**Background**

Railway maintenance contractors need the position and shape of standard-gauge track recorded while one person walks it. A survey integrator wants a hand-pushed track inspection trolley with GNSS, and will fit out each one for one customer with an antenna or a total station.

The integrator supplies the inertial unit: 188 × 156 mm, 168 high, 9 kg, with four M6 screws at 202 × 110 and two 6 mm dowels 202 apart. Survey instruments mount on 5/8-11 UNC.

**Goals**

- Measure gauges of 1,410 to 1,470 mm, 16 mm below the rail top, to ±0.3 mm.
- Log distance in steps of 5 mm or finer, and detect sleepers.
- Work at up to 2 m/s, on cant of 150 mm and twist of 5 mm/m, with a push of at most 30 N on the level.
- Carry a 10 kg total station.
- Hold the antenna at least 200 mm above the inertial unit, with its top at most 800 mm above the rail.
- Run 6 h at 35 W; the battery changes without tools.
- Stay parked on a 1 in 40 gradient.

**Constraints**

- 40 a year. Parts cost at most €12,000 without inertial unit and survey instruments; tooling at most €3,000.
- At most 50 kg, for two people; comes apart into sections no longer than 900 mm.
- Made ready for lifting on or off with at most 50 N from one gloved hand.
- Set down beside the track, it must not stand on measuring parts.
- The rails stay electrically insulated from each other.
- Between the rails, anything less than 25 mm above the rail top stays within 40 mm of the gauge face and 38 mm of depth.
- The push handle bears 100 N of leaning.
- −20 to +40 °C, IP54.

The maker is a small instrument firm with machining, assembly and electronics benches. Its suppliers cast, mould, print, cut, bend, weld and coat metal and plastics.

## Design

**1. What the track does to the trolley**

I size for 50 kg, or 490 N. Cant of 150 mm across about 1,500 mm pulls a tenth of that sideways: 49 N. Half the weight on one wheel is 245 N. A person leaning 100 N on the handle is the hardest load on the push rod.

**2. Three wheels, no suspension**

The inertial unit must move exactly as the rails do. With the chosen 670 mm wheelbase, twist of 5 mm/m would lift a fourth wheel of a rigid frame by 0.67 × 5 = 3.4 mm. A hinge or springs would cure that, but would put play between rail and sensor. Three wheels always stand: two on one rail, one on the other, 1,510 mm across.

**3. Only a roller follows the gauge**

The third wheel could slide with its rail. Its slide would then carry up to 245 N of wheel load, and its play would tilt the frame. I fix the wheel and move only a guide roller. The tyre is 66 mm long, so at 1,470 mm gauge 35 mm of it still lies over the rail head.

- Two fixed rollers touch one rail and a sprung roller the other, all 16 mm below the rail top.
- The carriage runs on two 12 mm shafts. It moves 38 mm out and 30 mm in from standard gauge, which covers 1,405 to 1,473 mm.
- At −20 °C the frame is 23 × 10⁻⁶ × 1,435 × 40 = 1.3 mm shorter. The 3 mm of spare outward travel covers that, and a thermometer on the beam corrects the reading.
- The spring has 2.5 mm wire, 23 coils and a rate of about 0.75 N/mm. Squeezed by 102 mm at the widest gauge, it gives 77 N against the 49 N from cant.
- At 1,410 mm it gives 122 N. Spring and roller lie 139 mm apart in height and the bushes 98 mm apart in length, so each bush takes 122 × 139 / 98 / 2 = 87 N. They are rated 410 N.
- A damper of 500 N s/m limits the outward speed to 126 / 500 = 0.25 m/s, but a released slide still crosses its 29 mm in about 0.13 s and can pinch fingers at the rail. A label, not in the model yet, must say to draw the index bolt only with the lever over centre. At the widest gauge the damper still allows 0.15 m/s, a widening of 1 in 13 at 2 m/s; on full cant (77 − 49) / 500 = 0.056 m/s, or 1 in 36.

**4. A closed beam that comes apart**

The cross beam is aluminium box, 190 × 80 × 3 mm. Steel of the same size would add about 10 kg over its 1,282 mm of tube and use up the whole mass limit. Under the total station it sags 98 × 1,510³ / (48 × 69,000 × 1.89 × 10⁶) = 0.05 mm, joints and lid openings apart.

A frame welded in one piece would not come apart for carrying, and would need machining after welding. I use two flanged joints, each with four M6 screws and two 8 mm dowels, which bring the sections back into line. Two braces tie the 800 mm side beam to the stub.

**5. Seats for the instruments**

The inertial unit sits on a 10 mm doweled plate without dampers, since dampers would let it tilt. It stands near the two-wheel side, where the support is widest. A 120 mm square column with a 2 mm wall carries tribrach, pole and antenna. Two wing screws release it, and its cap takes a total station on the same thread.

**6. Wheels that insulate and count**

Acetal tyres and guide rollers separate the rails. An insulated beam joint would need soft bushes exactly where the dowels must be stiff. With the load at the tyre's outer edge, the 12 mm stainless axle sees 245 × 72 / 170 = 104 MPa.

Two wheels, one on each rail, carry a 50-pole magnet ring inside the sealed hub. Read in quadrature, it gives 251 / 100 = 2.5 mm a count. A laser sensor on the stub looks down for sleepers.

**7. On and off the rails**

A lever with a 34 mm crank and a 130 mm arm draws the slide in. The knob needs about 103 × 34 / 130 = 27 N before friction. The crank stops 6° past dead centre, and an index bolt locks the slide for carrying. Two rubber feet under the yoke keep the sprung roller off the ground, and two skids take the blow past the ball bushes. The other two wheel blocks have legs, with a rubber foot on either side of the fixed roller.

Over each wheel of the two-wheel side a handbrake screws a rubber-lined shoe onto the tyre.

**8. A rod to lean on**

The rod swivels, folds and extends by 160 mm. Level and fully out, its lower tube sees 100 × 878 / 275 = 319 MPa at the eye. 6061-T6 yields at about 276 MPa, so this 16 × 2 mm tube is 7075-T6.

**9. Power and leads**

The pack holds 25.2 × 9.6 = 242 Wh and sits under a quarter-turn hatch in the middle section, with the acquisition board beside it. Leads run inside the beams to junction blocks or to the board. Plugged jumpers cross the two joints. Only the jumpers, the antenna cable and the inertial unit's lead lie outside.

**10. Processes for forty a year**

The tooling limit rules out moulds and dies. Cast wheel blocks would still need every seat milled. So the frame is stock section, plate and bar.

**Making**

- Beams: sawn box section, milled or drilled, powder coated. Seats are masked.
- Flanges, blocks, carriage, yoke: milled 6061, with related seats cut in one set-up where the shape allows it.
- Hubs, axles, tyres, rollers: turned.
- Gauge lid, hatch frame, service and corner covers: laser-cut plate, holes in a jig.
- Rod grip, rod collar, hatch catch: sintered PA12, which needs no tool.
- Bought: bearings, ball bushes, damper, sensors, sockets, battery, tribrach, antenna.

**Assembly and service**

1. Measure each big tube's bore and mill spigots and bulkheads to it. Screw lightly, inject epoxy, tighten when set.
2. Fit electronics, battery and hatch to the middle section.
3. Build the gauge slide on its end plate and push it in dry, against a gasket, so that it can come out again.
4. Add lever unit, wheel block, skids, wiper and slide plate.
5. Build the side frame with its wheels and brakes. Plug in the leads through the service opening.
6. Join the sections, then add inertial unit, column and rod. Calibrate on a reference track.

**Check against the brief**

- Gauge range: met, 1,405 to 1,473 mm. Accuracy of ±0.3 mm: to be tested.
- Distance step: met, 2.5 mm. Tyre wear changes it, so it needs recalibration. Sleeper detection: to be tested.
- Twist: met by three wheels. Cant: met with a push along the track, 77 N against 49 N; with a slanting push to be tested.
- Working at 2 m/s, and the 30 N push: to be tested. Ball bearings and hard tyres serve the push; the seals add drag, which must be summed first.
- Total station: column and wing screws to be tested. Met for the beam, 98 × 1,510 / 4 / 23,000 = 1.6 MPa at a lid opening against about 215, with 0.05 mm of sag, and still under 0.1 mm if the lid openings ran the beam's whole length.
- Antenna: met, 328 mm above the inertial unit; its top is 725 mm above the rail.
- Running time: met at room temperature, 242 / 35 = 6.9 h; in frost to be tested and probably missed with one pack, since 6 h take 210 / 242 = 87% of the pack and lithium-ion cells usually give less at −20 °C. So each trolley needs a second pack, carried warm, which isn't in the parts list yet; the two need to give only 210 / 484 = 43% of their charge. The change cuts off the inertial unit, so a bridging supply must be added. Battery change without tools: met.
- Parking on 1 in 40: to be tested. Both wheels on one rail are braked, and with an estimated 140 N on each the wet rail must give friction of 490 / 40 / 280 = 0.04. A single brake would need about 0.09, and a trolley that slides off can run into someone. If the rail gives too little, a rail clamp must be added.
- Mass: met, about 40 kg summed over the pieces. With a total station it is about 49 kg, to be weighed; if over 50, the station must come off for lifting. My own aim of 35 kg is missed; beams, flanges and blocks would have to lose 5 kg.
- Sections: met, the longest is 810 mm once the push rod is unpinned.
- Lever force: met, about 27 N against 50; friction at the slide would have to reach 23 × 130 / 34 = 88 N to use up the rest. The index bolt's pull is still to be measured.
- Standing beside the track: met on even ground, on loose ballast to be tested. The fixed rollers' screw heads reach about 26 mm below the wheels, and without feet the trolley would stand on them. The rubber feet beside them reach 33 mm, so 7 mm lower, and stay within the 38 mm of depth. Each carries about 280 / 4 = 70 N and is rated for 16 kg. The sprung end stands on its feet.
- Insulation: met by layout; resistance in the wet to be tested.
- Clearance: met at the fixed rollers, with 30 mm behind the blocks' toes and legs. Met at the third wheel, with 30 mm under its block. This block carries no roller and has no toe, which above 1,449 mm gauge would be more than 40 mm from the rail, 10 mm above the rail top. The odometer housing beside it hangs lower, but at 1,470 mm gauge it is 1,470 − 717.5 − 716 = 36.5 mm from the rail.
- Leaning on the handle: met at the lower tube, 319 MPa against about 500; hinge, clamp, foot and safety against tipping to be tested.
- −20 to +40 °C: slide travel met, the rest to be tested. IP54: to be tested.
- Cost and tooling: not costed; quotes for forty a year are needed before release. Stock sections, laser-cut plate and tool-free printing serve them.

design.py (build123d, millimetres) builds the pieces and their assembly, and ends with product, the parts list, where each made piece names the folder of its shop programs. Its other words: bodies: what moves as one, the first standing still; joins: how the copies of a body hold; joints: a tree, each at 0 in the pose drawn; after: joints that move first; holds_by: the pair that keeps a setting, or hand, or load; lifts_off: kept on by its weight, or free to be pulled out; stops: copies that meet at the end of a range; loops: pins that close a linkage; followers: pushed along until they touch; springs: their two ends; cables: drawn only; order: each copy with the way it comes from, and how far; show: about six seconds of the product at work; stands: false if it is held, hung or bolted down; mounted: what a wall, door or bench holds; along: threaded on before the wire is fixed; pushed: stays until it is moved on; yearly: how many are made in a year; spec: the ratings, loads, sizes and flows of such a product; turn: leaves its place by turning; tools: tool points with their payload. Part 1 of 5:

FILE: design.py
"""Hand-pushed GNSS/INS track geometry trolley: a rigid three-wheeled frame that carries an inertial unit and an antenna along the rails."""

import math

from build123d import *


# Track. x lies across it toward the two-wheel side, y along it; the rails stand on z = 0.
GAUGE, GAUGE_DEPTH = 1435, 16  # standard gauge, measured this far under the rail top
RAIL_H, RAIL_HEAD, RAIL_FOOT, RAIL_WEB, RAIL_R, RAIL_L = 176, 73, 150, 16.5, 13, 1500  # 60 kg/m rail
RAIL_X = (GAUGE + RAIL_HEAD) / 2

# Threads and holes. All screws are set with thread lock, which also seals those that pass a beam's wall; heads on yellow faces are painted before they go in.
PITCH = {3: 0.5, 4: 0.7, 5: 0.8, 6: 1, 8: 1.25, 10: 1.5}
CLEAR = {3: 3.4, 4: 4.5, 5: 5.5, 6: 6.6, 8: 9}
SINK = 2.24  # head of an ISO 10642 screw, in diameters
LEAD_IN = 0.5
PLAY = 0.4  # of a spigot in the raw bore of a small tube
SURVEY_D, SURVEY_PITCH = 15.875, 25.4 / 11  # 5/8-11 UNC, the thread of survey instruments
TNC_D, TNC_PITCH, TNC_L = 11.11, 25.4 / 28, 9  # 7/16-28 UNEF, the thread of a 50 ohm TNC socket
RELIEF = {8: (6.2, 2.5), 10: (7.8, 3), SURVEY_D: (12.7, 4)}  # diameter and width of a thread's run-out groove
DOWEL_D, DOWEL_L, DOWEL_IN, DOWEL_SEAT, DOWEL_PASS = 6, 20, 10, 8, 6.5
TIGHT = 0.02  # a dowel is pressed into a hole reamed so much under, and slides in one reamed so much over

# Cross beam: three box sections between two flanged joints
BEAM_W, BEAM_H, BEAM_R = 190, 80, 2
BEAM_T = 3  # wall
BEAM_Z = RAIL_H + 108
BEAM_TOP, BEAM_BOTTOM = BEAM_Z + BEAM_H / 2, BEAM_Z - BEAM_H / 2
BEAM_FLOOR = BEAM_BOTTOM + BEAM_T
END_X, JOINT_X, STUB_END_X = -700, (-170, 290), 642
FLANGE_W, FLANGE_H, FLANGE_T = 222, 88, 15
JOINT_Y, JOINT_Z = 103, 35  # four M6 screws of a joint
JOINT_DOWEL_D, JOINT_DOWEL_L, JOINT_DOWEL_OUT = 8, 24, 9
# The big section's bore is measured on each sawn tube, and spigots and bulkheads are milled to leave this play. They are screwed
# lightly, the gap is filled with injected epoxy, and the screws are tightened once it has set. Seats on the walls are masked from the powder.
# End plate and shaft support of the gauge slide get no epoxy: they are screwed down on the floor first, and come out again with the slide.
BEAM_PLAY = (1.2, 0.3)
SPIGOT_W, SPIGOT_H = BEAM_W - 2 * BEAM_T - BEAM_PLAY[0], BEAM_H - 2 * BEAM_T - BEAM_PLAY[1]
SPIGOT_L, SPIGOT_R, SPIGOT_AT, SPIGOT_Y = 20, 4, 10, (-60, 0, 60)  # with three M4 above and three below
STUB_SPIGOT_L = 31  # reaches under the push rod's foot
WINDOW_W, WINDOW_H, POCKET_R, FLANGE_WEB = 176, 58, 9, 2.5
GAUGE_TUBE = (END_X, JOINT_X[0] - FLANGE_T)
MIDDLE_TUBE = (JOINT_X[0] + FLANGE_T, JOINT_X[1] - FLANGE_T)
STUB_TUBE = (JOINT_X[1] + FLANGE_T, STUB_END_X)
END_W, END_T, STUB_END_T = 196, 14, 18
END_SPIGOT_L, END_WEB, STUB_END_WEB = 32, 5, 6
END_GAP, END_GASKET_T, END_GASKET_RIM = 2, 3, 2  # closed-cell foam between the end plate's rim and the tube, squeezed by a third
BULKHEAD_T, BULKHEAD_WINDOW, BULKHEAD_Y = 12, (140, 48), (-60, 60)
SEAT_Y, SEAT_DOWEL_Y = 78, 48  # screws and dowels of what stands on the beam
SOCKET_D, SOCKET_Z, JUMPER_Y = 12, 14, BEAM_W / 2 + 23  # push-pull sockets, M12 x 1, that seal under their collars
SOCKET_FLATS, JUMPER_BOW = 10.5, 5  # flats in the wall aim a socket's key, and a nut holds it
SOCKET_SEAL = (13, 1)
NEAR_SOCKET_X = (176, 350)
FAR_SOCKET_X = (-229, -55)  # both jumpers are alike
LINK_SOCKET_X = NEAR_SOCKET_X[1]  # of the inertial unit's lead, on the far face and out of the push rod's way
GROMMET_D = 12
PORT, PORT_RIM, PORT_COVER_T = (120, 44), 12, 4  # two covered openings, to the gauge slide and to the stub's wiring
PORT_SCREWS = [(x, y) for x in (-66, 0, 66) for y in (-28, 28)]
GASKET_T, GASKET_GAP = 1, 0.8
SERVICE_X = 367  # the stub's opening, in its floor
TEST_PORT, LID_TEST_PORT = (490, 18), (-290, -20)  # holes for the leak test of stub and gauge section, each shut by a screw
STRIP_T, BEAM_STRIP_W, COLUMN_STRIP_W = 0.3, 36, 42  # reflective film

# Side frame
SIDE_W, SIDE_L = 30, 800
SIDE_X = STUB_END_X + STUB_END_T + SIDE_W / 2
SIDE_SCREW_Y, SIDE_SCREW_Z, SIDE_PILOT_D, SIDE_CABLE_D = 82, 22, 20, 14
SIDE_PLUG_L, SIDE_PLUG_WAY_D, SIDE_PLUG_WAY_Z = 106, 10, 10
BRACE_ANGLE, BRACE_X = 55, 401  # the braces' centre lines leave the stub's walls here
BRACE_L = (SIDE_L - BEAM_W) / 2 / math.sin(math.radians(BRACE_ANGLE))
BRACE_END_X = BRACE_X + BRACE_L * math.cos(math.radians(BRACE_ANGLE))
BRACE_SCREW_AT, BRACE_SCREW_Z = 25, 27
BRACE_PLUG_L, ROOT_SCREW_X, ROOT_SCREW_Z, ROOT_SEAT = 33, 404, 12, 6
COVER_X, COVER_W, COVER_H, COVER_T, COVER_SCREW_Z = 648, 102, 82, 5, 30
DATUM_W, DATUM_L, DATUM_H = 28, 40, 14
DATUM_BORE, DATUM_SCREW_Y, DATUM_SEAT = 10, 13, 5
HANDLE_D, HANDLE_SPAN, HANDLE_R, HANDLE_LEG, HANDLE_RISE = 8, 100, 12, 34, 40
HANDLE_FOOT, HANDLE_FLAT, HANDLE_HOLE_AT = 44, 18, 8
HANDLE_Z, HANDLE_Y = BEAM_TOP - 9, 222  # height of the legs' bend; middle of the side handles
RIVET_NUT_D, RIVET_NUT_HEAD, RIVET_NUT_L, RIVET_NUT_NECK = 7, 9, 12.5, 7  # M5, flush in the side beam's wall
HANDLE_SCREW_Z = HANDLE_Z - HANDLE_FOOT + HANDLE_HOLE_AT

# Wheels; places along an axle count outward from its block's face
WHEEL_D, WHEELBASE, BLOCK_X = 80, 670, 716
AXLE_Z = RAIL_H + WHEEL_D / 2
BLOCK_L, BLOCK_W, BLOCK_EARS, BLOCK_EAR_T = 52, 52, 84, 16
# Only the toe and legs of a fixed roller's block reach down, within the room of a wheel flange. Behind them everything stays 30 above the rail top, and passes raised check rails.
BLOCK_DROP, TOE_L, TOE_DROP = 10, 24, 30
BLOCK_LEG, BLOCK_LEG_X, BLOCK_LEG_Y, LEG_DROP = 20, -15, 27, 53  # the rubber feet under these legs reach 7 below the roller's screw head
BLOCK_SCREW_Y, BLOCK_DOWEL_Y, BLOCK_REBATE = 32, 15, (17, 5)
AXLE_D, AXLE_COLLAR, AXLE_SHOULDER, AXLE_STUD = 12, 20, 16, 16
WHEEL_BEARING, BEARING_AT = (12, 28, 8), (14, 56)  # 6001-2RS
HUB_D, HUB_FLANGE_D, HUB_BORE, HUB_AT, TYRE_AT = 60, 70, 24, 3, (6, 72)
CAP_T, CAP_PCD = 4, 46
# The odometer lies shut in the hub, behind a gap and a lip seal that runs on its fixed housing
HOUSING_D, HOUSING_FLANGE_T, HOUSING_WEB = 45, 2, 4
WHEEL_SEAL, WHEEL_SEAL_AT, WHEEL_SEAL_BITE = (HOUSING_D, 52, 4), HUB_AT + LEAD_IN, 0.2
MAGNET_RING, MAGNET_AT = (29, 37, 2), 11  # 50 poles: a count every 2.5 of track
HALL_D, HALL_L, HALL_GAP, HALL_R = 8, 30, 0.8, sum(MAGNET_RING[:2]) / 4  # the sensor stands above the axle
HOUSING_L = MAGNET_AT - HALL_GAP
LEAD_WAY_D, LEAD_WAY_X, LEAD_WAY_SEAL = 12, SIDE_X + 2, (13, 1.5)  # its lead rises inside the block and through the beam's floor
ROLLER_D, ROLLER_H, ROLLER_BEARING = 26, 12, (8, 16, 5)  # 688-2RS
ROLLER_X, ROLLER_Z = (GAUGE - ROLLER_D) / 2, RAIL_H - GAUGE_DEPTH
PIN_D, PIN_PILOT = 14, 3
FIXED_PIN_L = AXLE_Z - TOE_DROP - ROLLER_Z - ROLLER_H / 2
ROLLER_SPACER = (ROLLER_BEARING[0] + 2.4, ROLLER_BEARING[0] + 0.2, ROLLER_H - 2 * ROLLER_BEARING[2])
SPRUNG_PILOT, SPRUNG_HEAD = 2.5, 1.5

# Handbrakes over wheels A1 and A2
BRAKE_X, BRAKE_Z = 738, RAIL_H + WHEEL_D + 2
BRAKE_REACH, BRAKE_W, BRAKE_T, BRAKE_FLANGE, BRAKE_SCREW_Y = 75, 86, 14, (10, 38), 30
BRAKE_BOSS, BRAKE_RECESS = (22, 4), 8.5
# The shoe is guided in the bracket and doesn't turn. Its lining bites after 1.5, the bare shoe would after 3, and the knob has 5 to go
BRAKE_SHOE, BRAKE_SHOE_R, BRAKE_PAD, BRAKE_PAD_IN = (32, 28, 7.5), 6, (28, 24, 3), 1.5
BRAKE_HEAD, BRAKE_LIP, BRAKE_SLOT_PLAY = (15.5, 2), 2, (0.5, 0.2)  # the spindle's head turns in the shoe's T-slot, under its lips
BRAKE_HEAD_Z = BRAKE_RECESS - BRAKE_LIP
BRAKE_KNOB_D, BRAKE_KNOB_H, BRAKE_KNOB_Z, BRAKE_HUB = 64, 15, BRAKE_Z + 23, (16, 5)
BRAKE_M, BRAKE_STEM, BRAKE_PIN_AT = 10, (8, 9), 2.5
BRAKE_TURN = 420  # degrees from the upper stop until a new lining bites
BRAKE_STROKE = PITCH[BRAKE_M] * BRAKE_TURN / 360

# Gauge slide, inside the single-wheel section
# For service, lid, lever cover, slide plate and wheel block come off, the screws of end plate and support come out, and the handle draws it out whole.
GAUGE_OUT, GAUGE_IN = 38, 30  # gauges of 1,410 to 1,470, with 3 more outward for frost and tolerances, and 5 more inward to set the trolley on
SHAFT_D, SHAFT_Y, SHAFT_Z, SHAFT_IN = 12, 46, BEAM_Z - 19, 15
SHAFT_GRIP = 6  # under the heads of the M6 screws that tie the shafts to the end plate
BUSH = (12, 21, 30)  # LM12UU, set in a retaining compound that lets it be pressed out
BUFFER_D, BUFFER_T = 26, 5
CARRIAGE_L, CARRIAGE_W, CARRIAGE_H, CARRIAGE_FLOOR, POST_AT, POST_T, POST_H = 128, 122, 30, 12, 20, 12, 50
CARRIAGE_X = END_X + END_SPIGOT_L + BUFFER_T + GAUGE_OUT + CARRIAGE_L / 2
POST_X = CARRIAGE_X - CARRIAGE_L / 2 + POST_AT + POST_T  # the face that spring, damper, sensor and latch rod act on
EAR_T, EAR_Y, EAR_H, EAR_R = 12, 75, 52, 8.5  # the crank's roller pushes on this ear of the carriage
SUPPORT_X, SUPPORT_T, SUPPORT_Y = CARRIAGE_X + CARRIAGE_L / 2 + GAUGE_IN + BUFFER_T, 16, (-76, 76)
SHAFT_X = END_X + END_SPIGOT_L - SHAFT_IN
SHAFT_SEAT = 12  # depth of a shaft's seat in the support
SHAFT_L = SUPPORT_X + SHAFT_SEAT - SHAFT_X
SPRING_Z, SPRING_D, SPRING_WIRE, SPRING_COILS, SPRING_FREE = BEAM_Z + 15, 29.5, 2.5, 23, 252  # 103 N at standard gauge, 122 at 1,410, 77 at 1,470
GUIDE_D, GUIDE_L, GUIDE_THREAD, GUIDE_PITCH = 22, 172, 30, 1.5
PRELOAD_D, PRELOAD_T, PRELOAD_X = 34, 7, SUPPORT_X - 2  # two nuts, set and locked on the bench before the slide goes in
SPRING_X = PRELOAD_X - 2 * PRELOAD_T
SPRING_L = SPRING_X - POST_X
SENSOR_Y, SENSOR_D = 44, 18
DAMPER_Y, DAMPER_Z, DAMPER_D, DAMPER_L, DAMPER_ROD, DAMPER_STUD = -30, BEAM_Z + 9, 12, 92, (4, 86), 8  # lets the slide out at 0.25 m/s at most
LATCH_X, LATCH_Y, LATCH_Z, LATCH_D, LATCH_GROOVE = -256, -50, BEAM_Z + 21.5, 10, (5, 8)
LATCH_PIN, LATCH_TRAVEL, LATCH_SPARE = 5, 5, 2.5  # the pin drops this far, and this much before the carriage meets its buffers
LATCH_SEAL, LATCH_SEAL_Z = (LATCH_PIN, 1), 3  # the O-ring on that pin
LATCH_L, LATCH_GROOVE_AT = LATCH_X + GAUGE_OUT + 7 - POST_X, LATCH_X - GAUGE_IN + LATCH_SPARE - (LATCH_GROOVE[1] - LATCH_PIN) / 2 - POST_X
KEEL_X, KEEL_L, KEEL_W, KEEL_IN, KEEL_SCREWS = CARRIAGE_X + CARRIAGE_L / 2 - 17, 30, 40, 2, (16, 24)
SLOT_X, SLOT_L, SLOT_W = KEEL_X + (GAUGE_IN - GAUGE_OUT) / 2, KEEL_L + GAUGE_IN + GAUGE_OUT + 4, KEEL_W + 4
SLOT_R = 7
# An acetal frame floats in the floor round the keel's slot. Closed-cell sponge, ASTM D1056 2A0, seals it to the floor and presses it
# on the slide plate with about 22 N, so that it drags by 4 N; the sponge is squeezed from 8 to 5.5.
WIPER_T, WIPER_GAP, WIPER_RIM, WIPER_FLOAT, WIPER_SEAL_T = 1.5, 7, 6.5, 0.3, 8
SLIDE_T, SLIDE_TAIL_T, SLIDE_Z = 10, 4, BEAM_BOTTOM - WIPER_GAP
FINGER_GAP = 25  # stays between slide plate and wheel block at the outer stop, ISO 13854
YOKE_X, YOKE_T, YOKE_GAP, YOKE_W, YOKE_BAR, YOKE_R, YOKE_HEEL = -702, 22, 92, 128, 6.5, 30, 2
YOKE_Z = ROLLER_Z + ROLLER_H / 2 + ROLLER_SPACER[2]  # the whole yoke lies above the gauge point, clear of a side-worn rail's ledge
# Off the rails this end stands on two rubber feet under the yoke, which keep the roller off the ground and lie within the room of a wheel flange.
# Two skids under the beam back the slide plate over them, and take the blow of setting down past the ball bushes.
RUBBER_FOOT_D, RUBBER_FOOT_TIP, RUBBER_FOOT_H, RUBBER_FOOT_STUD, RUBBER_FOOT_PLATE = 20, 16.8, 20, (6, 18), 1.5
RUBBER_FOOT_X, RUBBER_FOOT_Y = YOKE_X + (YOKE_T - RUBBER_FOOT_D) / 2, (YOKE_W - RUBBER_FOOT_D) / 2
SKID_L, SKID_W, SKID_GAP, SKID_PITCH, SKID_Y = 31, 22, 0.5, 15, SPIGOT_Y[-1]
SKID_X, SKID_T = END_X + SPIGOT_AT + SKID_PITCH / 2, WIPER_GAP - SKID_GAP
SKID_SCREWS = [(SKID_X + s * SKID_PITCH / 2, t * SKID_Y) for t in (-1, 1) for s in (-1, 1)]

# Retract lever, on the far face; places along its shaft count outward from its cover's seat
# Swung over the top, its crank draws the slide back with 28 N at the knob, and holds it there past dead centre.
CRANK_R, CRANK_T, CRANK_BOSS, CRANK_ROLLER = 34, 10, (8, 1), (5, 16, 5)  # 625-2RS
CRANK_FREE = 0.5  # at rest the roller stands so far off the ear, even at the outer stop
LEVER_L, LEVER_W, LEVER_T, LEVER_TURN = 130, 20, 8, 186
LEVER_X = CARRIAGE_X + CARRIAGE_L / 2 - EAR_T - GAUGE_OUT - CRANK_FREE - CRANK_ROLLER[1] / 2 + CRANK_R
LEVER_Z, LEVER_PORT_X = BEAM_Z + 9, -535
LEVER_D, LEVER_BORE, LEVER_BOSS_D, LEVER_BOSS, LEVER_SEAL = 10, 12, 22, (-8, 14), (10, 1.2)
CRANK_AT, LEVER_AT = LEVER_BOSS[0] - 1.2, LEVER_BOSS[1] + 1.2  # a bush's flange and end play each
PEG_D, PEG_AT, PEG_H = 10, 40, 22

# Lids
LID_X, LID_L, LID_W, LID_T, LID_RIM, LID_KNOB_X = -338, 218, 140, 5, 13, -290
LID_SCREW_X, LID_SCREW_Y = (-100, 0, 100), 63.5
LID_SCREWS = [(x, s * LID_SCREW_Y) for x in LID_SCREW_X for s in (-1, 1)]
FLAT_BAR, LID_BAR_L = (10, 8), 212  # section of the tapped bars that are bonded behind a wall
LID_GAP, LID_SEAL_T, LID_SHIM_D = 1, 1.5, 8  # a shim at each screw stops the lid with its foam squeezed by a third
HATCH_GAP, HATCH_SEAL_T, HATCH_SEAL_W = 1.5, 2, 3  # seal and battery pad are soft EPDM sponge, ASTM D1056 2A0
HATCH_X, HATCH_L, HATCH_W, HATCH_RIM, HATCH_FRAME_H, HATCH_T = 139, 254, 150, 14, 8, 4
HATCH_SCREWS = [(x, y) for x in (-94, 94) for y in (-65.5, 65.5)]  # inside the seal
HINGE_X, HINGE_W, HINGE_LUG, HINGE_Y, HINGE_Z, HINGE_PIN, KNUCKLE = 73, 24, 6, -81, 4, 3, 3.5
HATCH_TOP = HATCH_FRAME_H + HATCH_GAP + HATCH_T
CATCH_Y, CATCH_L, CATCH_W, CATCH_H = 50, 58, 18, 22
CATCH_STEM, CATCH_SQUARE, CATCH_CAM_R, CATCH_CAM_T, CATCH_RING, CATCH_BOSS = 10, 7, 25, 5, (12, 2.5), (23, 4)
CATCH_TURN, CATCH_PEG_D, CATCH_PEG_AT, CATCH_LUG = 90, 6, 15, (18, 6, 5)  # two lugs on the cam meet a peg under the lid
WAVE_WASHER_ID, WAVE_WASHER_OD, WAVE_WASHER_T, WAVE_WASHER_HIGH = 10.2, 16, 0.2, 0.8  # the catch's friction spring at its working height

# Supply and electronics, under the hatch
BATTERY, BATTERY_AT = (152, 46, 72), (110, -20)  # with 18 and more for fingers along both sides
TRAY_FLOOR, TRAY_CORNER = (BATTERY[0] + 1, BATTERY[1] + 1), 3  # between the walls; left open at each end of a wall
TRAY_T, TRAY_H, CUSHION_T, BATTERY_PAD = 1.5, 36, 5, (50, 20, 12)
BOARD, BOARD_AT, BOARD_RAILS, BOARD_HOLE_Y, STANDOFF_H = (156, 56, 1.6), (122, 34), (-73, -37, 73), 23, 10
BOARD_HOLES = [(x, s * BOARD_HOLE_Y) for x in BOARD_RAILS for s in (-1, 1)]
BOARD_PLUGS = {"battery": (-24, -20), "charge": (-62, -20), "switch": (-24, 20), "gauge": (54, 20), "side": (52, -20)}
SWITCH_X, SWITCH_D, CHARGE_X, VENT_X, GAUGE_VENT_X = 50, 16, 100, 220, -290
THERMOMETER_AT = (-340, 40)
JUNCTION, JUNCTION_WAYS, GAUGE_JUNCTION_X = (58, 20, 14), (-21, -7, 7, 21), -250
LEAD_PLUG_L, LEAD_NOSE = 22, (6, 5)

# Column and antenna
COLUMN_X, COLUMN_W, COLUMN_L = -85, 120, 313
COLUMN_T, COLUMN_SPIGOT_L, COLUMN_POCKET, COLUMN_SCREW_Y, FOOT_FLOOR = 2, 16, 98, 30, 15
FOOT_T, FOOT_LUG_W, FOOT_LUG_L, COLUMN_CAP_T = 20, 64, 184, 9
TRIBRACH_Z = BEAM_TOP + FOOT_T + COLUMN_L + COLUMN_CAP_T
TRIBRACH_R, TRIBRACH_BASE_T, TRIBRACH_HEAD, TRIBRACH_H = 57, 8, (26, 44), 52
POLE_D, POLE_L, POLE_STUD = 18, 112, 16
ANTENNA_D, ANTENNA_RIM, ANTENNA_H, ANTENNA_SOCKET_X = 165, 42, 71, -26
ANTENNA_Z = TRIBRACH_Z + TRIBRACH_H + POLE_L

# Inertial unit
IMU_X, IMU_L, IMU_W, IMU_H = 545, 188, 156, 168
IMU_SCREW_X, IMU_SCREW_Y, IMU_FOOT_T, IMU_COVER = 101, 55, 8, (156, 156, 4)
IMU_PLATE, IMU_MARK_Y = (224, 194, 10), -88  # a screw marks the unit's middle, for the survey of the lever arms
IMU_SEAT_X = (470, STUB_END_X - SPIGOT_AT)
IMU_Z = BEAM_TOP + IMU_PLATE[2]
IMU_PLUG, IMU_COAX = (-55, 108), (-25, 100)  # supply and data, antenna; on the far face
DETECTOR, DETECTOR_X, DETECTOR_Z, DETECTOR_SCREW_X = (68, 18, 28), 604, BEAM_BOTTOM + 14, (-24, 8)
DETECTOR_SEAL = (11, 1.5)

# Push rod; places along it count from its hinge
ROD_X, ROD_Z, ROD_AZIMUTH = 326, BEAM_TOP + 44, 121
ROD_FOOT, FOOT_SCREW_X, FOOT_SCREW_Y = (40, 140, 10), 330, 40
SWIVEL_T, SWIVEL_L, SWIVEL_BUSH, SWIVEL_PILOT = 1, 18, (20, 23, 15), (8, 3.2)  # washer, and the foot's post in its bush
FORK_BASE_D, FORK_D, FORK_FLATS, FORK_SLOT, FORK_OVER = 34, 28, 24.8, 10.2, 11
FORK_Z = BEAM_TOP + ROD_FOOT[2] + SWIVEL_T
FORK_BORE, FORK_SEAT = 12.5, SWIVEL_L + SWIVEL_PILOT[1] - SWIVEL_T - 0.2  # for the washer that keeps the fork on
FORK_SOCKET = SWIVEL_L - SWIVEL_T + 0.5
ROD_D, ROD_T, SLEEVE_D, SLEEVE_T, ROD_PIN_D, ROD_PIN_L = 16, 2, 22, 1.5, 8, 25  # walls and hinge pin
EYE_D, EYE_T, EYE_H, EYE_L, EYE_FLAT, EYE_SOCKET = 20, 10, 17, 22, 17, 30
SLEEVE_AT, COLLAR_D, COLLAR_L, COLLAR_BOLT_Z, COLLAR_LUG = (300, 540), 29, 22, 14, 9
FERRULE_IN, FERRULE_OUT, PISTON_L, PISTON_END, PISTON_VENT = 30, 12, 50, 4, 6
ROD_L, GRIP_L, GRIP_D, GRIP_IN = 770, 150, 26, 30
ROD_STROKE = SLEEVE_AT[1] - FERRULE_IN - PISTON_L - SLEEVE_AT[0]

UP, DOWN, LEFT, RIGHT, NEAR, FAR = (0, 0, 1), (0, 0, -1), (-1, 0, 0), (1, 0, 0), (0, -1, 0), (0, 1, 0)
BASE = (Align.CENTER, Align.CENTER, Align.MIN)
HANGING = (Align.CENTER, Align.CENTER, Align.MAX)
SIDES = (-1, 1)


def at(x, y, z, way=UP, x_dir=None):
    """A place whose z axis points that way."""
    return Location(Plane((x, y, z), x_dir=x_dir, z_dir=way))


def revolved(*outline):
    """A solid of revolution about z from (radius, z) corners."""
    with BuildPart() as body:
        with BuildSketch(Plane.XZ):
            Polygon(*outline, align=None)
        revolve(axis=Axis.Z)
    return body.part


def point_depth(d):
    return d / 2 / math.tan(math.radians(59))


class PlainHole(BasePartObject):
    """A hole down from the current locations; mouth is the diameter of its countersink."""

    def __init__(self, d, depth, mouth=0):
        top = [(mouth / 2, 0), (d / 2, (d - mouth) / 2)] if mouth else [(d / 2, 0)]
        super().__init__(revolved((0, 0), *top, (d / 2, -depth), (0, -depth)), mode=Mode.SUBTRACT)


class SunkHole(PlainHole):
    """Clearance hole for a countersunk screw."""

    def __init__(self, m, depth):
        super().__init__(CLEAR[m], depth, SINK * m)


class TappedHole(BasePartObject):
    """Blind thread, drilled three pitches deeper."""

    def __init__(self, m, depth):
        core, drilled = round(m - PITCH[m], 1), depth + 3 * PITCH[m]
        super().__init__(revolved((0, 0), (m / 2, 0), (m / 2, -depth), (core / 2, -depth), (core / 2, -drilled), (0, -drilled - point_depth(core))), mode=Mode.SUBTRACT)


class ReamedHole(BasePartObject):
    """Blind H7 hole with a lead-in, drilled 1 deeper than it is reamed."""

    def __init__(self, d, depth):
        r = d / 2
        super().__init__(revolved((0, 0), (r + LEAD_IN, 0), (r, -LEAD_IN), (r, -depth), (r - 0.1, -depth), (r - 0.1, -depth - 1), (0, -depth - 1 - point_depth(d - 0.2))), mode=Mode.SUBTRACT)


class DowelSlot(BasePartObject):
    """Of a pair of dowels one locates, in a hole; the other only clocks, in this slot along x."""

    def __init__(self, d, depth):
        with BuildPart() as slot:
            with BuildSketch():
                SlotOverall(d + 2, d + 0.05)
            extrude(amount=-depth)
        super().__init__(slot.part, mode=Mode.SUBTRACT)


class SocketHole(BasePartObject):
    """Panel cut-out of a push-pull socket, with its flats along x."""

    def __init__(self):
        with BuildPart() as hole:
            with BuildSketch():
                Circle(SOCKET_D / 2 + 0.05)
                Rectangle(2 * SOCKET_D, SOCKET_FLATS + 0.1, mode=Mode.INTERSECT)
            extrude(amount=-BEAM_T)
        super().__init__(hole.part, mode=Mode.SUBTRACT)


class PortOpening(BasePartObject):
    """An opening in a beam's wall, with the M3 threads of its cover."""

    def __init__(self):
        with BuildPart() as opening:
            with BuildSketch():
                RectangleRounded(*PORT, POCKET_R)
                with Locations(*PORT_SCREWS):
                    Circle(1.5)
            extrude(amount=-BEAM_T)
        super().__init__(opening.part, mode=Mode.SUBTRACT)


def across(x, ys, height):
    """Places on the top and bottom face of a beam or spigot, looking out."""
    return [at(x, y, s * height / 2, (0, 0, s)) for s in SIDES for y in ys]


def beside(x, width):
    """Places on both side faces of a beam or spigot, looking out."""
    return [at(x, s * width / 2, t * ROOT_SCREW_Z, (0, s, 0)) for s in SIDES for t in SIDES]


def end_screws(height):
    """The screws that pass the beam's walls into the end plate, besides those of skids and wheel block."""
    return [at(SPIGOT_AT, y, height / 2) for y in SPIGOT_Y] + [at(SPIGOT_AT, 0, -height / 2, DOWN)]


def slot_outline(margin):
    """The room that the keel sweeps, with so much more all round."""
    with BuildSketch() as outline:
        RectangleRounded(SLOT_L + 2 * margin, SLOT_W + 2 * margin, SLOT_R + margin)
    return outline.sketch


def end_edges(part, axis, end):
    """The outer edges of the first (0) or last (-1) face along an axis."""
    return part.faces().filter_by(axis).sort_by(axis)[end].outer_wire().edges()


def tube_section(plane, w, h, wall):
    with BuildSketch(plane) as section:
        RectangleRounded(w, h, BEAM_R)
        Rectangle(w - 2 * wall, h - 2 * wall, mode=Mode.SUBTRACT)
    return section.sketch


def sleeve(d, bore, length):
    with BuildPart() as tube:
        with BuildSketch():
            Circle(d / 2)
            Circle(bore / 2, mode=Mode.SUBTRACT)
        extrude(amount=length)
    return tube.part


# Cross beam. A tube's origin is the middle of its left end.

def make_gauge_tube():
    x0, x1 = GAUGE_TUBE
    with BuildPart() as tube:
        extrude(tube_section(Plane.YZ, BEAM_W, BEAM_H, BEAM_T), amount=x1 - x0)
        with BuildSketch(Plane.XY.offset(BEAM_H / 2)):
            with Locations((LID_X - x0, 0)):
                RectangleRounded(LID_L - 2 * LID_RIM, LID_W - 2 * LID_RIM, POCKET_R)
        extrude(amount=-BEAM_T, mode=Mode.SUBTRACT)
        with BuildSketch(Plane.XY.offset(-BEAM_H / 2)):  # the keel's slot
            with Locations((SLOT_X - x0, 0)):
                add(slot_outline(WIPER_T + WIPER_FLOAT))
        extrude(amount=BEAM_T, mode=Mode.SUBTRACT)
        with Locations(*end_screws(BEAM_H), *across(x1 - x0 - SPIGOT_AT, SPIGOT_Y, BEAM_H), *across(SUPPORT_X + SUPPORT_T / 2 - x0, SUPPORT_Y, BEAM_H)):
            SunkHole(4, BEAM_T)
        with Locations(*[(LID_X - x0 + x, y, BEAM_H / 2) for x, y in LID_SCREWS]):
            PlainHole(CLEAR[4], BEAM_T)
        with Locations(*[at(x - x0, y, -BEAM_H / 2, DOWN) for x, y in SKID_SCREWS]):
            PlainHole(CLEAR[4], BEAM_T)
        # One dowel of the wheel block fits the floor too, and so puts end plate and slide back in their place
        for y, d in ((-BLOCK_SCREW_Y, CLEAR[6]), (BLOCK_SCREW_Y, CLEAR[6]), (-BLOCK_DOWEL_Y, DOWEL_D + TIGHT), (BLOCK_DOWEL_Y, DOWEL_PASS)):
            with Locations(at(-SIDE_X - x0, y, -BEAM_H / 2, DOWN)):
                PlainHole(d, BEAM_T)
        with Locations(at(-LEAD_WAY_X - x0, 0, -BEAM_H / 2, DOWN)):
            PlainHole(LEAD_WAY_D, BEAM_T)
        with Locations(at(GAUGE_VENT_X - x0, BEAM_W / 2, SOCKET_Z, FAR)):  # the vent screws into the wall
            PlainHole(SOCKET_D, BEAM_T)
        with Locations(at(FAR_SOCKET_X[0] - x0, BEAM_W / 2, SOCKET_Z, FAR, RIGHT)):
            SocketHole()
        with Locations(at(LEVER_PORT_X - x0, BEAM_W / 2, 0, FAR, LEFT)):
            PortOpening()
    return tube.part


def make_middle_tube():
    x0, x1 = MIDDLE_TUBE
    with BuildPart() as tube:
        extrude(tube_section(Plane.YZ, BEAM_W, BEAM_H, BEAM_T), amount=x1 - x0)
        with BuildSketch(Plane.XY.offset(BEAM_H / 2)):
            with Locations((HATCH_X - x0, 0)):
                RectangleRounded(HATCH_L - 2 * HATCH_RIM, HATCH_W - 2 * HATCH_RIM, POCKET_R)
        extrude(amount=-BEAM_T, mode=Mode.SUBTRACT)
        with Locations(*across(SPIGOT_AT, SPIGOT_Y, BEAM_H), *across(x1 - x0 - SPIGOT_AT, SPIGOT_Y, BEAM_H), *across(COLUMN_X - x0, BULKHEAD_Y, BEAM_H)):
            SunkHole(4, BEAM_T)
        for y, d in ((SEAT_Y, CLEAR[6]), (SEAT_DOWEL_Y, DOWEL_PASS)):
            with Locations(*[(COLUMN_X - x0, s * y, BEAM_H / 2) for s in SIDES]):
                PlainHole(d, BEAM_T)
        with Locations(*[(HATCH_X - x0 + x, y, BEAM_H / 2) for x, y in HATCH_SCREWS]):
            PlainHole(3, BEAM_T)
        with Locations(at(NEAR_SOCKET_X[0] - x0, -BEAM_W / 2, SOCKET_Z, NEAR, RIGHT), *[at(x - x0, BEAM_W / 2, SOCKET_Z, FAR, RIGHT) for x in (FAR_SOCKET_X[1], CHARGE_X)]):
            SocketHole()
        for x, d in ((SWITCH_X, SWITCH_D), (VENT_X, SOCKET_D)):  # both screw into the wall
            with Locations(at(x - x0, BEAM_W / 2, SOCKET_Z, FAR)):
                PlainHole(d, BEAM_T)
    return tube.part


def make_stub_tube():
    x0, x1 = STUB_TUBE
    with BuildPart() as tube:
        extrude(tube_section(Plane.YZ, BEAM_W, BEAM_H, BEAM_T), amount=x1 - x0)
        with Locations(*across(SPIGOT_AT, SPIGOT_Y, BEAM_H), *across(x1 - x0 - SPIGOT_AT, SPIGOT_Y, BEAM_H), *across(ROOT_SCREW_X - x0, BULKHEAD_Y, BEAM_H), *across(IMU_SEAT_X[0] - x0, BULKHEAD_Y, BEAM_H)):
            SunkHole(4, BEAM_T)
        with Locations(*[(x - x0, s * SEAT_Y, BEAM_H / 2) for x in IMU_SEAT_X for s in SIDES]):
            PlainHole(CLEAR[6], BEAM_T)
        with Locations(*[(IMU_SEAT_X[0] - x0, s * SEAT_DOWEL_Y, BEAM_H / 2) for s in SIDES]):
            PlainHole(DOWEL_PASS, BEAM_T)
        with Locations(*beside(ROOT_SCREW_X - x0, BEAM_W), *[(FOOT_SCREW_X - x0, s * FOOT_SCREW_Y, BEAM_H / 2) for s in SIDES]):
            PlainHole(CLEAR[5], BEAM_T)
        with Locations(*beside(x1 - x0 - SPIGOT_AT, BEAM_W)):
            SunkHole(4, BEAM_T)
        with Locations(at(TEST_PORT[0] - x0, -BEAM_W / 2, TEST_PORT[1], NEAR)):
            PlainHole(3, BEAM_T)
        with Locations(at(NEAR_SOCKET_X[1] - x0, -BEAM_W / 2, SOCKET_Z, NEAR, RIGHT), at(LINK_SOCKET_X - x0, BEAM_W / 2, SOCKET_Z, FAR, UP)):
            SocketHole()
        with Locations(at(SERVICE_X - x0, 0, -BEAM_H / 2, DOWN, FAR)):
            PortOpening()
        with Locations(*[at(DETECTOR_X + x - x0, -BEAM_W / 2, DETECTOR_Z - BEAM_Z, NEAR) for x in DETECTOR_SCREW_X]):
            PlainHole(3, BEAM_T)
        with Locations(at(DETECTOR_X + sum(DETECTOR_SCREW_X) / 2 - x0, -BEAM_W / 2, DETECTOR_Z - BEAM_Z, NEAR)):
            PlainHole(10, BEAM_T)  # passes the detector's lead with its plug
    return tube.part


def flange_blank(spigot_l=SPIGOT_L):
    """Half a beam joint: its mating face lies at x = 0, its spigot points to +x and is bonded in, which seals the section."""
    with BuildPart() as flange:
        with BuildSketch(Plane.YZ):
            RectangleRounded(FLANGE_W, FLANGE_H, 3)
        extrude(amount=FLANGE_T)
        with BuildSketch(Plane.YZ.offset(FLANGE_T)):
            RectangleRounded(SPIGOT_W, SPIGOT_H, SPIGOT_R)
        extrude(amount=spigot_l)
        chamfer(end_edges(flange, Axis.X, -1), 1)
        with BuildSketch(Plane.YZ.offset(FLANGE_WEB)):
            RectangleRounded(WINDOW_W, WINDOW_H, POCKET_R)
        extrude(amount=FLANGE_T + spigot_l, mode=Mode.SUBTRACT)
        with Locations(*across(FLANGE_T + SPIGOT_AT, SPIGOT_Y, SPIGOT_H)):
            PlainHole(4, (SPIGOT_H - WINDOW_H) / 2)
    return flange.part


def make_tapped_flange(spigot_l=SPIGOT_L):
    with BuildPart() as flange:
        add(flange_blank(spigot_l))
        with Locations(*[at(0, s * JOINT_Y, t * JOINT_Z, LEFT) for s in SIDES for t in SIDES]):
            PlainHole(6, FLANGE_T)
        with Locations(*[at(0, s * JOINT_Y, 0, LEFT) for s in SIDES]):
            PlainHole(JOINT_DOWEL_D - TIGHT, FLANGE_T, JOINT_DOWEL_D + 2 * LEAD_IN)
    return flange.part


def make_stub_flange():
    """Its longer spigot takes all four screws of the push rod's foot."""
    with BuildPart() as flange:
        add(make_tapped_flange(STUB_SPIGOT_L))
        with Locations(*[(FOOT_SCREW_X - JOINT_X[1], s * FOOT_SCREW_Y, SPIGOT_H / 2) for s in SIDES]):
            PlainHole(5, (SPIGOT_H - WINDOW_H) / 2)
    return flange.part


def make_plain_flange():
    with BuildPart() as flange:
        add(flange_blank())
        with Locations(*[at(0, s * JOINT_Y, t * JOINT_Z, LEFT) for s in SIDES for t in SIDES]):
            PlainHole(CLEAR[6], FLANGE_T)
        with Locations(at(0, -JOINT_Y, 0, LEFT)):
            PlainHole(JOINT_DOWEL_D + TIGHT, FLANGE_T, JOINT_DOWEL_D + 2 * LEAD_IN)
        with Locations(at(0, JOINT_Y, 0, LEFT, FAR)):
            DowelSlot(JOINT_DOWEL_D, JOINT_DOWEL_OUT + 1)
    return flange.part


def make_end_plate():
    """Shuts the single-wheel end, holds the guide shafts and takes the screws of wheel block A3. Its spigot goes in dry, and a gasket seals its rim."""
    with BuildPart() as plate:
        with BuildSketch(Plane.YZ.offset(-END_T)):
            RectangleRounded(END_W, FLANGE_H, 3)
        extrude(amount=END_T - END_GAP)
        with BuildSketch(Plane.YZ.offset(-END_GAP)):
            RectangleRounded(SPIGOT_W, SPIGOT_H, SPIGOT_R)
        extrude(amount=END_GAP + END_SPIGOT_L)
        chamfer(end_edges(plate, Axis.X, -1), 1)
        with BuildSketch(Plane.YZ):
            with Locations((0, 10)):
                RectangleRounded(WINDOW_W, WINDOW_H - 20, POCKET_R)
        extrude(amount=END_SPIGOT_L, mode=Mode.SUBTRACT)
        with BuildSketch(Plane.YZ):  # deeper above the handle's screws
            RectangleRounded(WINDOW_W, WINDOW_H / 2, POCKET_R, align=(Align.CENTER, Align.MIN))
        extrude(amount=END_WEB - END_T, mode=Mode.SUBTRACT)
        with Locations(*[(SPIGOT_AT, y, SPIGOT_H / 2) for y in SPIGOT_Y]):
            PlainHole(4, (SPIGOT_H - WINDOW_H) / 2)
        with Locations(at(SPIGOT_AT, 0, -SPIGOT_H / 2, DOWN), *[at(x - END_X, y, -SPIGOT_H / 2, DOWN) for x, y in SKID_SCREWS]):
            TappedHole(4, 9)
        with Locations(at(-LEAD_WAY_X - END_X, 0, -SPIGOT_H / 2, DOWN)):
            PlainHole(LEAD_WAY_D, SPIGOT_H / 2)
        with Locations(*[at(-SIDE_X - END_X, s * BLOCK_SCREW_Y, -SPIGOT_H / 2, DOWN) for s in SIDES]):
            TappedHole(6, 13)
        with Locations(at(-SIDE_X - END_X, -BLOCK_DOWEL_Y, -SPIGOT_H / 2, DOWN)):
            ReamedHole(DOWEL_D + TIGHT, DOWEL_SEAT)
        with Locations(at(-SIDE_X - END_X, BLOCK_DOWEL_Y, -SPIGOT_H / 2, DOWN, FAR)):
            DowelSlot(DOWEL_D, DOWEL_SEAT)
        with Locations(*[at(END_SPIGOT_L, s * SHAFT_Y, SHAFT_Z - BEAM_Z, RIGHT) for s in SIDES]):
            PlainHole(SHAFT_D, SHAFT_IN, SHAFT_D + 2 * LEAD_IN)
            PlainHole(CLEAR[6], SHAFT_IN + SHAFT_GRIP)
        with Locations(*[at(-END_T, s * SHAFT_Y, SHAFT_Z - BEAM_Z, LEFT) for s in SIDES]):
            PlainHole(11, END_T + END_SPIGOT_L - SHAFT_IN - SHAFT_GRIP)
        with Locations(*[at(-END_T, s * HANDLE_SPAN / 2, HANDLE_SCREW_Z - BEAM_Z, LEFT) for s in SIDES]):
            TappedHole(5, 9)
    return plate.part


def make_end_gasket():
    with BuildPart() as gasket:
        with BuildSketch():
            RectangleRounded(BEAM_W + 2 * END_GASKET_RIM, BEAM_H + 2 * END_GASKET_RIM, BEAM_R + END_GASKET_RIM)
            RectangleRounded(SPIGOT_W, SPIGOT_H, SPIGOT_R, mode=Mode.SUBTRACT)
        extrude(amount=END_GASKET_T)
    return gasket.part


def make_stub_end_plate():
    """Joins the stub to the side beam, which sits on its hollow pilot."""
    with BuildPart() as plate:
        with BuildSketch(Plane.YZ):
            RectangleRounded(END_W, BEAM_H, BEAM_R)
        extrude(amount=STUB_END_T)
        with BuildSketch(Plane.YZ):
            RectangleRounded(SPIGOT_W, SPIGOT_H, SPIGOT_R)
        extrude(amount=-SPIGOT_L)
        chamfer(end_edges(plate, Axis.X, 0), 1)
        with BuildSketch(Plane.YZ.offset(STUB_END_T)):
            Circle(SIDE_PILOT_D / 2 - 0.1)
        extrude(amount=BEAM_T)
        chamfer(end_edges(plate, Axis.X, -1), LEAD_IN)
        with BuildSketch(Plane.YZ.offset(-SPIGOT_L)):
            RectangleRounded(BULKHEAD_WINDOW[0], WINDOW_H, POCKET_R)
        extrude(amount=SPIGOT_L + STUB_END_T - STUB_END_WEB, mode=Mode.SUBTRACT)
        with Locations(at(STUB_END_T + BEAM_T, 0, 0, RIGHT)):
            PlainHole(SIDE_CABLE_D, STUB_END_T)
        with Locations(*across(-SPIGOT_AT, SPIGOT_Y, SPIGOT_H)):
            PlainHole(4, (SPIGOT_H - WINDOW_H) / 2)
        with Locations(*[(-SPIGOT_AT, s * SEAT_Y, SPIGOT_H / 2) for s in SIDES], *[at(STUB_END_T, s * SIDE_SCREW_Y, t * SIDE_SCREW_Z, RIGHT) for s in SIDES for t in SIDES]):
            TappedHole(6, 15)
        with Locations(*beside(-SPIGOT_AT, SPIGOT_W)):
            TappedHole(4, 8)
    return plate.part


def bulkhead_blank():
    """Pushed in dry on a setting rod until its screws enter, and bonded where it stands."""
    with BuildPart() as wall:
        with BuildSketch(Plane.YZ):
            RectangleRounded(SPIGOT_W, SPIGOT_H, SPIGOT_R)
            RectangleRounded(*BULKHEAD_WINDOW, POCKET_R, mode=Mode.SUBTRACT)
        extrude(amount=BULKHEAD_T / 2, both=True)
        chamfer(end_edges(wall, Axis.X, 0) + end_edges(wall, Axis.X, -1), LEAD_IN)
        with Locations(*across(0, BULKHEAD_Y, SPIGOT_H)):
            PlainHole(4, (SPIGOT_H - BULKHEAD_WINDOW[1]) / 2)
    return wall.part


def make_seat_bulkhead():
    """Under the column and under the inertial unit"""
    with BuildPart() as wall:
        add(bulkhead_blank())
        with Locations(*[(0, s * SEAT_Y, SPIGOT_H / 2) for s in SIDES]):
            TappedHole(6, 19)
        with Locations((0, -SEAT_DOWEL_Y, SPIGOT_H / 2)):
            ReamedHole(DOWEL_D + TIGHT, DOWEL_SEAT)
        with Locations(at(0, SEAT_DOWEL_Y, SPIGOT_H / 2, UP, FAR)):
            DowelSlot(DOWEL_D, DOWEL_SEAT)
    return wall.part


def make_brace_bulkhead():
    """Between the roots of the braces"""
    with BuildPart() as wall:
        add(bulkhead_blank())
        with Locations(*beside(0, SPIGOT_W)):
            TappedHole(5, 13)
    return wall.part


def port_outline():
    with BuildSketch() as outline:
        RectangleRounded(PORT[0] + 2 * PORT_RIM, PORT[1] + 2 * PORT_RIM, 4)
        with Locations(*PORT_SCREWS):
            Circle(CLEAR[3] / 2, mode=Mode.SUBTRACT)
    return outline.sketch


def make_service_cover():
    """Under the stub, over its sockets' nuts and its junction block"""
    with BuildPart() as cover:
        extrude(port_outline(), amount=PORT_COVER_T)
    return cover.part


def make_port_gasket():
    with BuildPart() as gasket:
        with BuildSketch():
            add(port_outline())
            RectangleRounded(*PORT, POCKET_R, mode=Mode.SUBTRACT)
        extrude(amount=GASKET_T)
    return gasket.part


def make_beam_strip():
    with BuildPart() as strip:
        with BuildSketch():
            Rectangle(MIDDLE_TUBE[1] - MIDDLE_TUBE[0] - 2, BEAM_STRIP_W)
            with Locations((NEAR_SOCKET_X[0] - sum(MIDDLE_TUBE) / 2, SOCKET_Z)):
                Circle(9, mode=Mode.SUBTRACT)
        extrude(amount=STRIP_T)
    return strip.part


# Side frame

def make_side_beam():
    with BuildPart() as beam:
        extrude(tube_section(Plane.XZ, SIDE_W, BEAM_H, BEAM_T), amount=SIDE_L / 2, both=True)
        for side, d in ((-1, CLEAR[6]), (1, GROMMET_D)):  # screws in the inner wall, the driver's way in the outer
            with Locations(*[at(side * SIDE_W / 2, s * SIDE_SCREW_Y, t * SIDE_SCREW_Z, (side, 0, 0)) for s in SIDES for t in SIDES]):
                PlainHole(d, BEAM_T)
        with Locations(at(-SIDE_W / 2, 0, 0, LEFT)):
            PlainHole(SIDE_PILOT_D, BEAM_T)
        with Locations(*[at(SIDE_W / 2, s * HANDLE_Y + t * HANDLE_SPAN / 2, HANDLE_SCREW_Z - BEAM_Z, RIGHT) for s in SIDES for t in SIDES]):
            PlainHole(RIVET_NUT_D, BEAM_T, RIVET_NUT_HEAD)
        with Locations(*[at(SIDE_W / 2, t * WHEELBASE / 2 + s * BRAKE_SCREW_Y, 0, RIGHT) for t in SIDES for s in SIDES]):
            PlainHole(CLEAR[6], BEAM_T)
        for y, d, side in ((BLOCK_SCREW_Y, CLEAR[6], -1), (BLOCK_DOWEL_Y, DOWEL_PASS, -1), (DATUM_SCREW_Y, CLEAR[4], 1)):
            with Locations(*[at(0, s * WHEELBASE / 2 + t * y, side * BEAM_H / 2, (0, 0, side)) for s in SIDES for t in SIDES]):
                PlainHole(d, BEAM_T)
        with Locations(at(LEAD_WAY_X - SIDE_X, -WHEELBASE / 2, -BEAM_H / 2, DOWN)):
            PlainHole(LEAD_WAY_D, BEAM_T)
    return beam.part


def make_side_plug():
    """Fills and, bonded in, seals an end of the side beam over its wheel; the origin lies in the axle's plane"""
    w, h, end = SIDE_W - 2 * BEAM_T - PLAY, BEAM_H - 2 * BEAM_T - PLAY, (WHEELBASE - SIDE_L) / 2
    with BuildPart() as plug:
        with BuildSketch(Plane.YZ):
            with Locations((end + SIDE_PLUG_L / 2, 0)):
                RectangleRounded(SIDE_PLUG_L, h, 1)
            RectangleRounded(44, 36, POCKET_R, mode=Mode.SUBTRACT)
            with Locations((end + 16, 0)):
                RectangleRounded(22, 46, POCKET_R, mode=Mode.SUBTRACT)
        extrude(amount=w / 2, both=True)
        chamfer(end_edges(plug, Axis.X, 0) + end_edges(plug, Axis.X, -1), LEAD_IN)
        with Locations(*[at(w / 2, s * BRAKE_SCREW_Y, 0, RIGHT) for s in SIDES]):
            PlainHole(6, w)
        with Locations(*[at(0, s * BLOCK_SCREW_Y, -h / 2, DOWN) for s in SIDES]):
            TappedHole(6, 13)
        with Locations(at(0, -BLOCK_DOWEL_Y, -h / 2, DOWN)):
            ReamedHole(DOWEL_D + TIGHT, DOWEL_SEAT)
        with Locations(at(0, BLOCK_DOWEL_Y, -h / 2, DOWN, FAR)):
            DowelSlot(DOWEL_D, DOWEL_SEAT)
        with Locations(at(LEAD_WAY_X - SIDE_X, 0, -h / 2, DOWN)):  # the odometer's lead comes up into the window, and goes on along the beam
            PlainHole(LEAD_WAY_D, h / 2)
        with Locations(at(0, end + SIDE_PLUG_L, SIDE_PLUG_WAY_Z, FAR)):
            PlainHole(SIDE_PLUG_WAY_D, end + SIDE_PLUG_L)
        with Locations(*[(0, s * DATUM_SCREW_Y, h / 2) for s in SIDES]):
            TappedHole(4, 9)
        with Locations(*[at(0, end, s * COVER_SCREW_Z, NEAR) for s in SIDES]):
            TappedHole(5, 11)
    return plug.part

def make_brace():
    """Lies along x from the middle of its root; -y is its outer side."""
    lean = SIDE_W / math.tan(math.radians(BRACE_ANGLE))
    with BuildPart() as brace:
        extrude(tube_section(Plane.YZ.offset(-SIDE_W), SIDE_W, BEAM_H, BEAM_T), amount=BRACE_L + 2 * SIDE_W)
        with BuildSketch():
            Polygon((-lean, -SIDE_W), (BRACE_L - lean, -SIDE_W), (BRACE_L + lean, SIDE_W), (lean, SIDE_W), align=None)
        extrude(amount=BEAM_H, both=True, mode=Mode.INTERSECT)
        with Locations(*[at(x, -SIDE_W / 2, s * BRACE_SCREW_Z, NEAR) for x in (BRACE_SCREW_AT, BRACE_L - BRACE_SCREW_AT) for s in SIDES]):
            SunkHole(4, BEAM_T)
    return brace.part


def make_brace_plug():
    """Fills either end of a brace; its mitred face lies at y = 0"""
    w, h, turn = SIDE_W - 2 * BEAM_T - PLAY, BEAM_H - 2 * BEAM_T - PLAY, Rot(0, 0, -BRACE_ANGLE)
    lean = w / 2 / math.tan(math.radians(BRACE_ANGLE))
    with BuildPart() as plug:
        with BuildSketch(Plane(turn)) as plan:
            Polygon((-lean, -w / 2), (BRACE_PLUG_L, -w / 2), (BRACE_PLUG_L, w / 2), (lean, w / 2), align=None)
            fillet(plan.vertices(), 1)
        extrude(amount=h / 2, both=True)
        chamfer(end_edges(plug, Axis.Z, 0) + end_edges(plug, Axis.Z, -1), LEAD_IN)
        with Locations(*[turn * at(BRACE_SCREW_AT, -w / 2, s * BRACE_SCREW_Z, NEAR) for s in SIDES]):
            PlainHole(4, w)
        with Locations(*[at(0, 0, s * COVER_SCREW_Z, FAR) for s in SIDES]):
            TappedHole(5, 9)
        with Locations(*[at(ROOT_SCREW_X - BRACE_X, -2 * BRACE_PLUG_L, s * ROOT_SCREW_Z, NEAR) for s in SIDES]):
            PlainHole(10, 2 * BRACE_PLUG_L - ROOT_SEAT)
            PlainHole(CLEAR[5], 2 * BRACE_PLUG_L)
    return plug.part


def make_corner_cover():
    with BuildPart() as cover:
        with BuildSketch():
            RectangleRounded(COVER_W, COVER_H, 2)
        extrude(amount=COVER_T)
        with Locations(*[(x - COVER_X, s * COVER_SCREW_Z, COVER_T) for x in (BRACE_END_X, SIDE_X) for s in SIDES]):
            SunkHole(5, COVER_T)
    return cover.part


def make_datum_block():
    """Takes the pin of a small prism over a fixed wheel when the lever arms are surveyed."""
    with BuildPart() as block:
        with BuildSketch():
            RectangleRounded(DATUM_W, DATUM_L, 3)
        extrude(amount=DATUM_H)
        chamfer(end_edges(block, Axis.Z, -1), 1)
        with Locations((0, 0, DATUM_H)):
            PlainHole(DATUM_BORE, DATUM_H, DATUM_BORE + 2 * LEAD_IN)
        with Locations(*[(0, s * DATUM_SCREW_Y, DATUM_H) for s in SIDES]):
            PlainHole(8, DATUM_SEAT)
            PlainHole(CLEAR[4], DATUM_H)
    return block.part


def make_handle():
    """Bent rod; its flattened feet lie on the plane x = 0, and the legs' bend at z = 0."""
    r, half, rise = HANDLE_D / 2, HANDLE_SPAN / 2, math.radians(HANDLE_RISE)
    out, up = r + HANDLE_LEG * math.cos(rise), HANDLE_LEG * math.sin(rise)
    thick, wide, flat_end = 0.4 * HANDLE_D, 1.96 * HANDLE_D, HANDLE_FLAT - HANDLE_FOOT
    round_from = flat_end + 1.2 * HANDLE_D
    with BuildPart() as handle:
        with BuildLine() as line:
            FilletPolyline((r, -half, round_from), (r, -half, 0), (out, -half, up), (out, half, up), (r, half, 0), (r, half, round_from), radius=HANDLE_R)
        with BuildSketch(Plane((r, -half, round_from))):
            Circle(r)
        sweep(path=line.wire())
        for y in (-half, half):
            with BuildSketch(Plane((thick / 2, y, -HANDLE_FOOT))):
                SlotOverall(wide, thick, rotation=90)
            extrude(amount=HANDLE_FLAT)
            with BuildSketch(Plane((thick / 2, y, flat_end))):
                SlotOverall(wide, thick, rotation=90)
            with BuildSketch(Plane((r, y, round_from))):
                SlotOverall(HANDLE_D + 0.01, HANDLE_D, rotation=90)
            loft(ruled=True)
            with Locations(at(thick, y, HANDLE_HOLE_AT - HANDLE_FOOT, RIGHT)):
                PlainHole(CLEAR[5], thick)
    return handle.part


# Wheels and guide rollers

def make_plain_wheel_block():
    """Carries wheel A3, whose roller hangs on the slide. The origin lies on the axle in the outer face; +x points outward."""
    top, screw_x = BEAM_BOTTOM - AXLE_Z, SIDE_X - BLOCK_X
    with BuildPart() as block:
        with BuildSketch(Plane.XY.offset(top)):
            with Locations((-BLOCK_L / 2, 0)):
                RectangleRounded(BLOCK_L, BLOCK_EARS, 3)
        extrude(amount=-BLOCK_EAR_T)
        with BuildSketch(Plane.XY.offset(top)):
            with Locations((-BLOCK_L / 2, 0)):
                RectangleRounded(BLOCK_L, BLOCK_W, 3)
        extrude(amount=-top - BLOCK_DROP)
        with Locations((0, 0, top)):  # clears the rim of the end plate
            Box(2 * BLOCK_REBATE[0], BLOCK_EARS, BLOCK_REBATE[1], align=HANGING, mode=Mode.SUBTRACT)
        with Locations(at(0, 0, 0, RIGHT)):
            PlainHole(AXLE_D, BLOCK_L, AXLE_D + 2 * LEAD_IN)
        with Locations(at(0, 0, HALL_R, RIGHT)):  # takes the Hall sensor's tail, which clocks the housing
            PlainHole(HALL_D + 0.2, BLOCK_X - LEAD_WAY_X)
        with Locations((LEAD_WAY_X - BLOCK_X, 0, top)):  # the lead's way and its O-ring
            PlainHole(LEAD_WAY_D, top - BLOCK_DROP)
            PlainHole(LEAD_WAY_SEAL[0] + 2 * LEAD_WAY_SEAL[1] + 0.2, 0.8 * LEAD_WAY_SEAL[1])
        with Locations(*[(screw_x, s * BLOCK_SCREW_Y, top) for s in SIDES]):
            PlainHole(CLEAR[6], BLOCK_EAR_T)
        with Locations(*[(screw_x, s * BLOCK_DOWEL_Y, top) for s in SIDES]):
            ReamedHole(DOWEL_D - TIGHT, DOWEL_IN)
    return block.part


def make_wheel_block():
    """Its toe carries a fixed roller, and its legs the rubber feet on either side."""
    under_ears = BEAM_BOTTOM - AXLE_Z - BLOCK_EAR_T
    with BuildPart() as block:
        add(make_plain_wheel_block())
        with BuildSketch(Plane.XY.offset(-BLOCK_DROP)):
            with Locations((-TOE_L / 2, 0)):
                RectangleRounded(TOE_L, BLOCK_W, 3)
        extrude(amount=BLOCK_DROP - TOE_DROP)
        chamfer(end_edges(block, Axis.Z, 0), 2)
        with BuildSketch(Plane.XY.offset(under_ears)):
            with Locations(*[(BLOCK_LEG_X, s * BLOCK_LEG_Y) for s in SIDES]):
                RectangleRounded(BLOCK_LEG, BLOCK_LEG, 3)
        extrude(amount=-under_ears - LEG_DROP)
        with Locations(at(ROLLER_X - BLOCK_X, 0, -TOE_DROP, DOWN)):
            PlainHole(ROLLER_BEARING[0], PIN_PILOT + 0.5, ROLLER_BEARING[0] + 2 * LEAD_IN)
            TappedHole(5, 14)
        with Locations(*[at(BLOCK_LEG_X, s * BLOCK_LEG_Y, -LEG_DROP, DOWN) for s in SIDES]):
            TappedHole(RUBBER_FOOT_STUD[0], RUBBER_FOOT_STUD[1] + 2)
    return block.part


def make_axle():
    """M10 at its stud; its collar clamps the odometer housing to the block."""
    r, end, stud, (neck, wide) = AXLE_D / 2 - 0.005, BEARING_AT[1] + WHEEL_BEARING[2] - 0.5, 1 - BLOCK_L, RELIEF[10]
    with BuildPart() as axle:
        with BuildSketch(Plane.XZ):
            Polygon((0, stud - AXLE_STUD), (4, stud - AXLE_STUD), (5, stud - AXLE_STUD + 1), (5, stud - wide), (neck / 2, stud - wide), (neck / 2, stud), (r - LEAD_IN, stud), (r, stud + LEAD_IN), (r, HOUSING_WEB),
                    (AXLE_COLLAR / 2, HOUSING_WEB), (AXLE_COLLAR / 2, HOUSING_WEB + 4), (AXLE_SHOULDER / 2, HOUSING_WEB + 6), (AXLE_SHOULDER / 2, BEARING_AT[0]), (r, BEARING_AT[0]), (r, end - LEAD_IN), (r - LEAD_IN, end), (0, end), align=None)
        revolve(axis=Axis.Z)
        with Locations((0, 0, end)):
            TappedHole(8, 16)
    return axle.part


def make_odometer_housing():
    """Shuts the hub's inner end and holds the Hall sensor in an M8 x 1 thread at +x; its back is bedded in flange sealant."""
    r, bore, recess = HOUSING_D / 2, AXLE_D / 2, AXLE_COLLAR / 2 + LEAD_IN
    with BuildPart() as housing:
        with BuildSketch(Plane.XZ):
            Polygon((bore, 0), (HUB_FLANGE_D / 2, 0), (HUB_FLANGE_D / 2, HOUSING_FLANGE_T), (r, HOUSING_FLANGE_T), (r, HOUSING_L - 1.5), (r - LEAD_IN, HOUSING_L),
                    (recess, HOUSING_L), (recess, HOUSING_WEB), (bore + LEAD_IN, HOUSING_WEB), (bore, HOUSING_WEB - LEAD_IN), align=None)
        revolve(axis=Axis.Z)
        with Locations((HALL_R, 0, HOUSING_L)):
            PlainHole(HALL_D, HOUSING_L)
    return housing.part
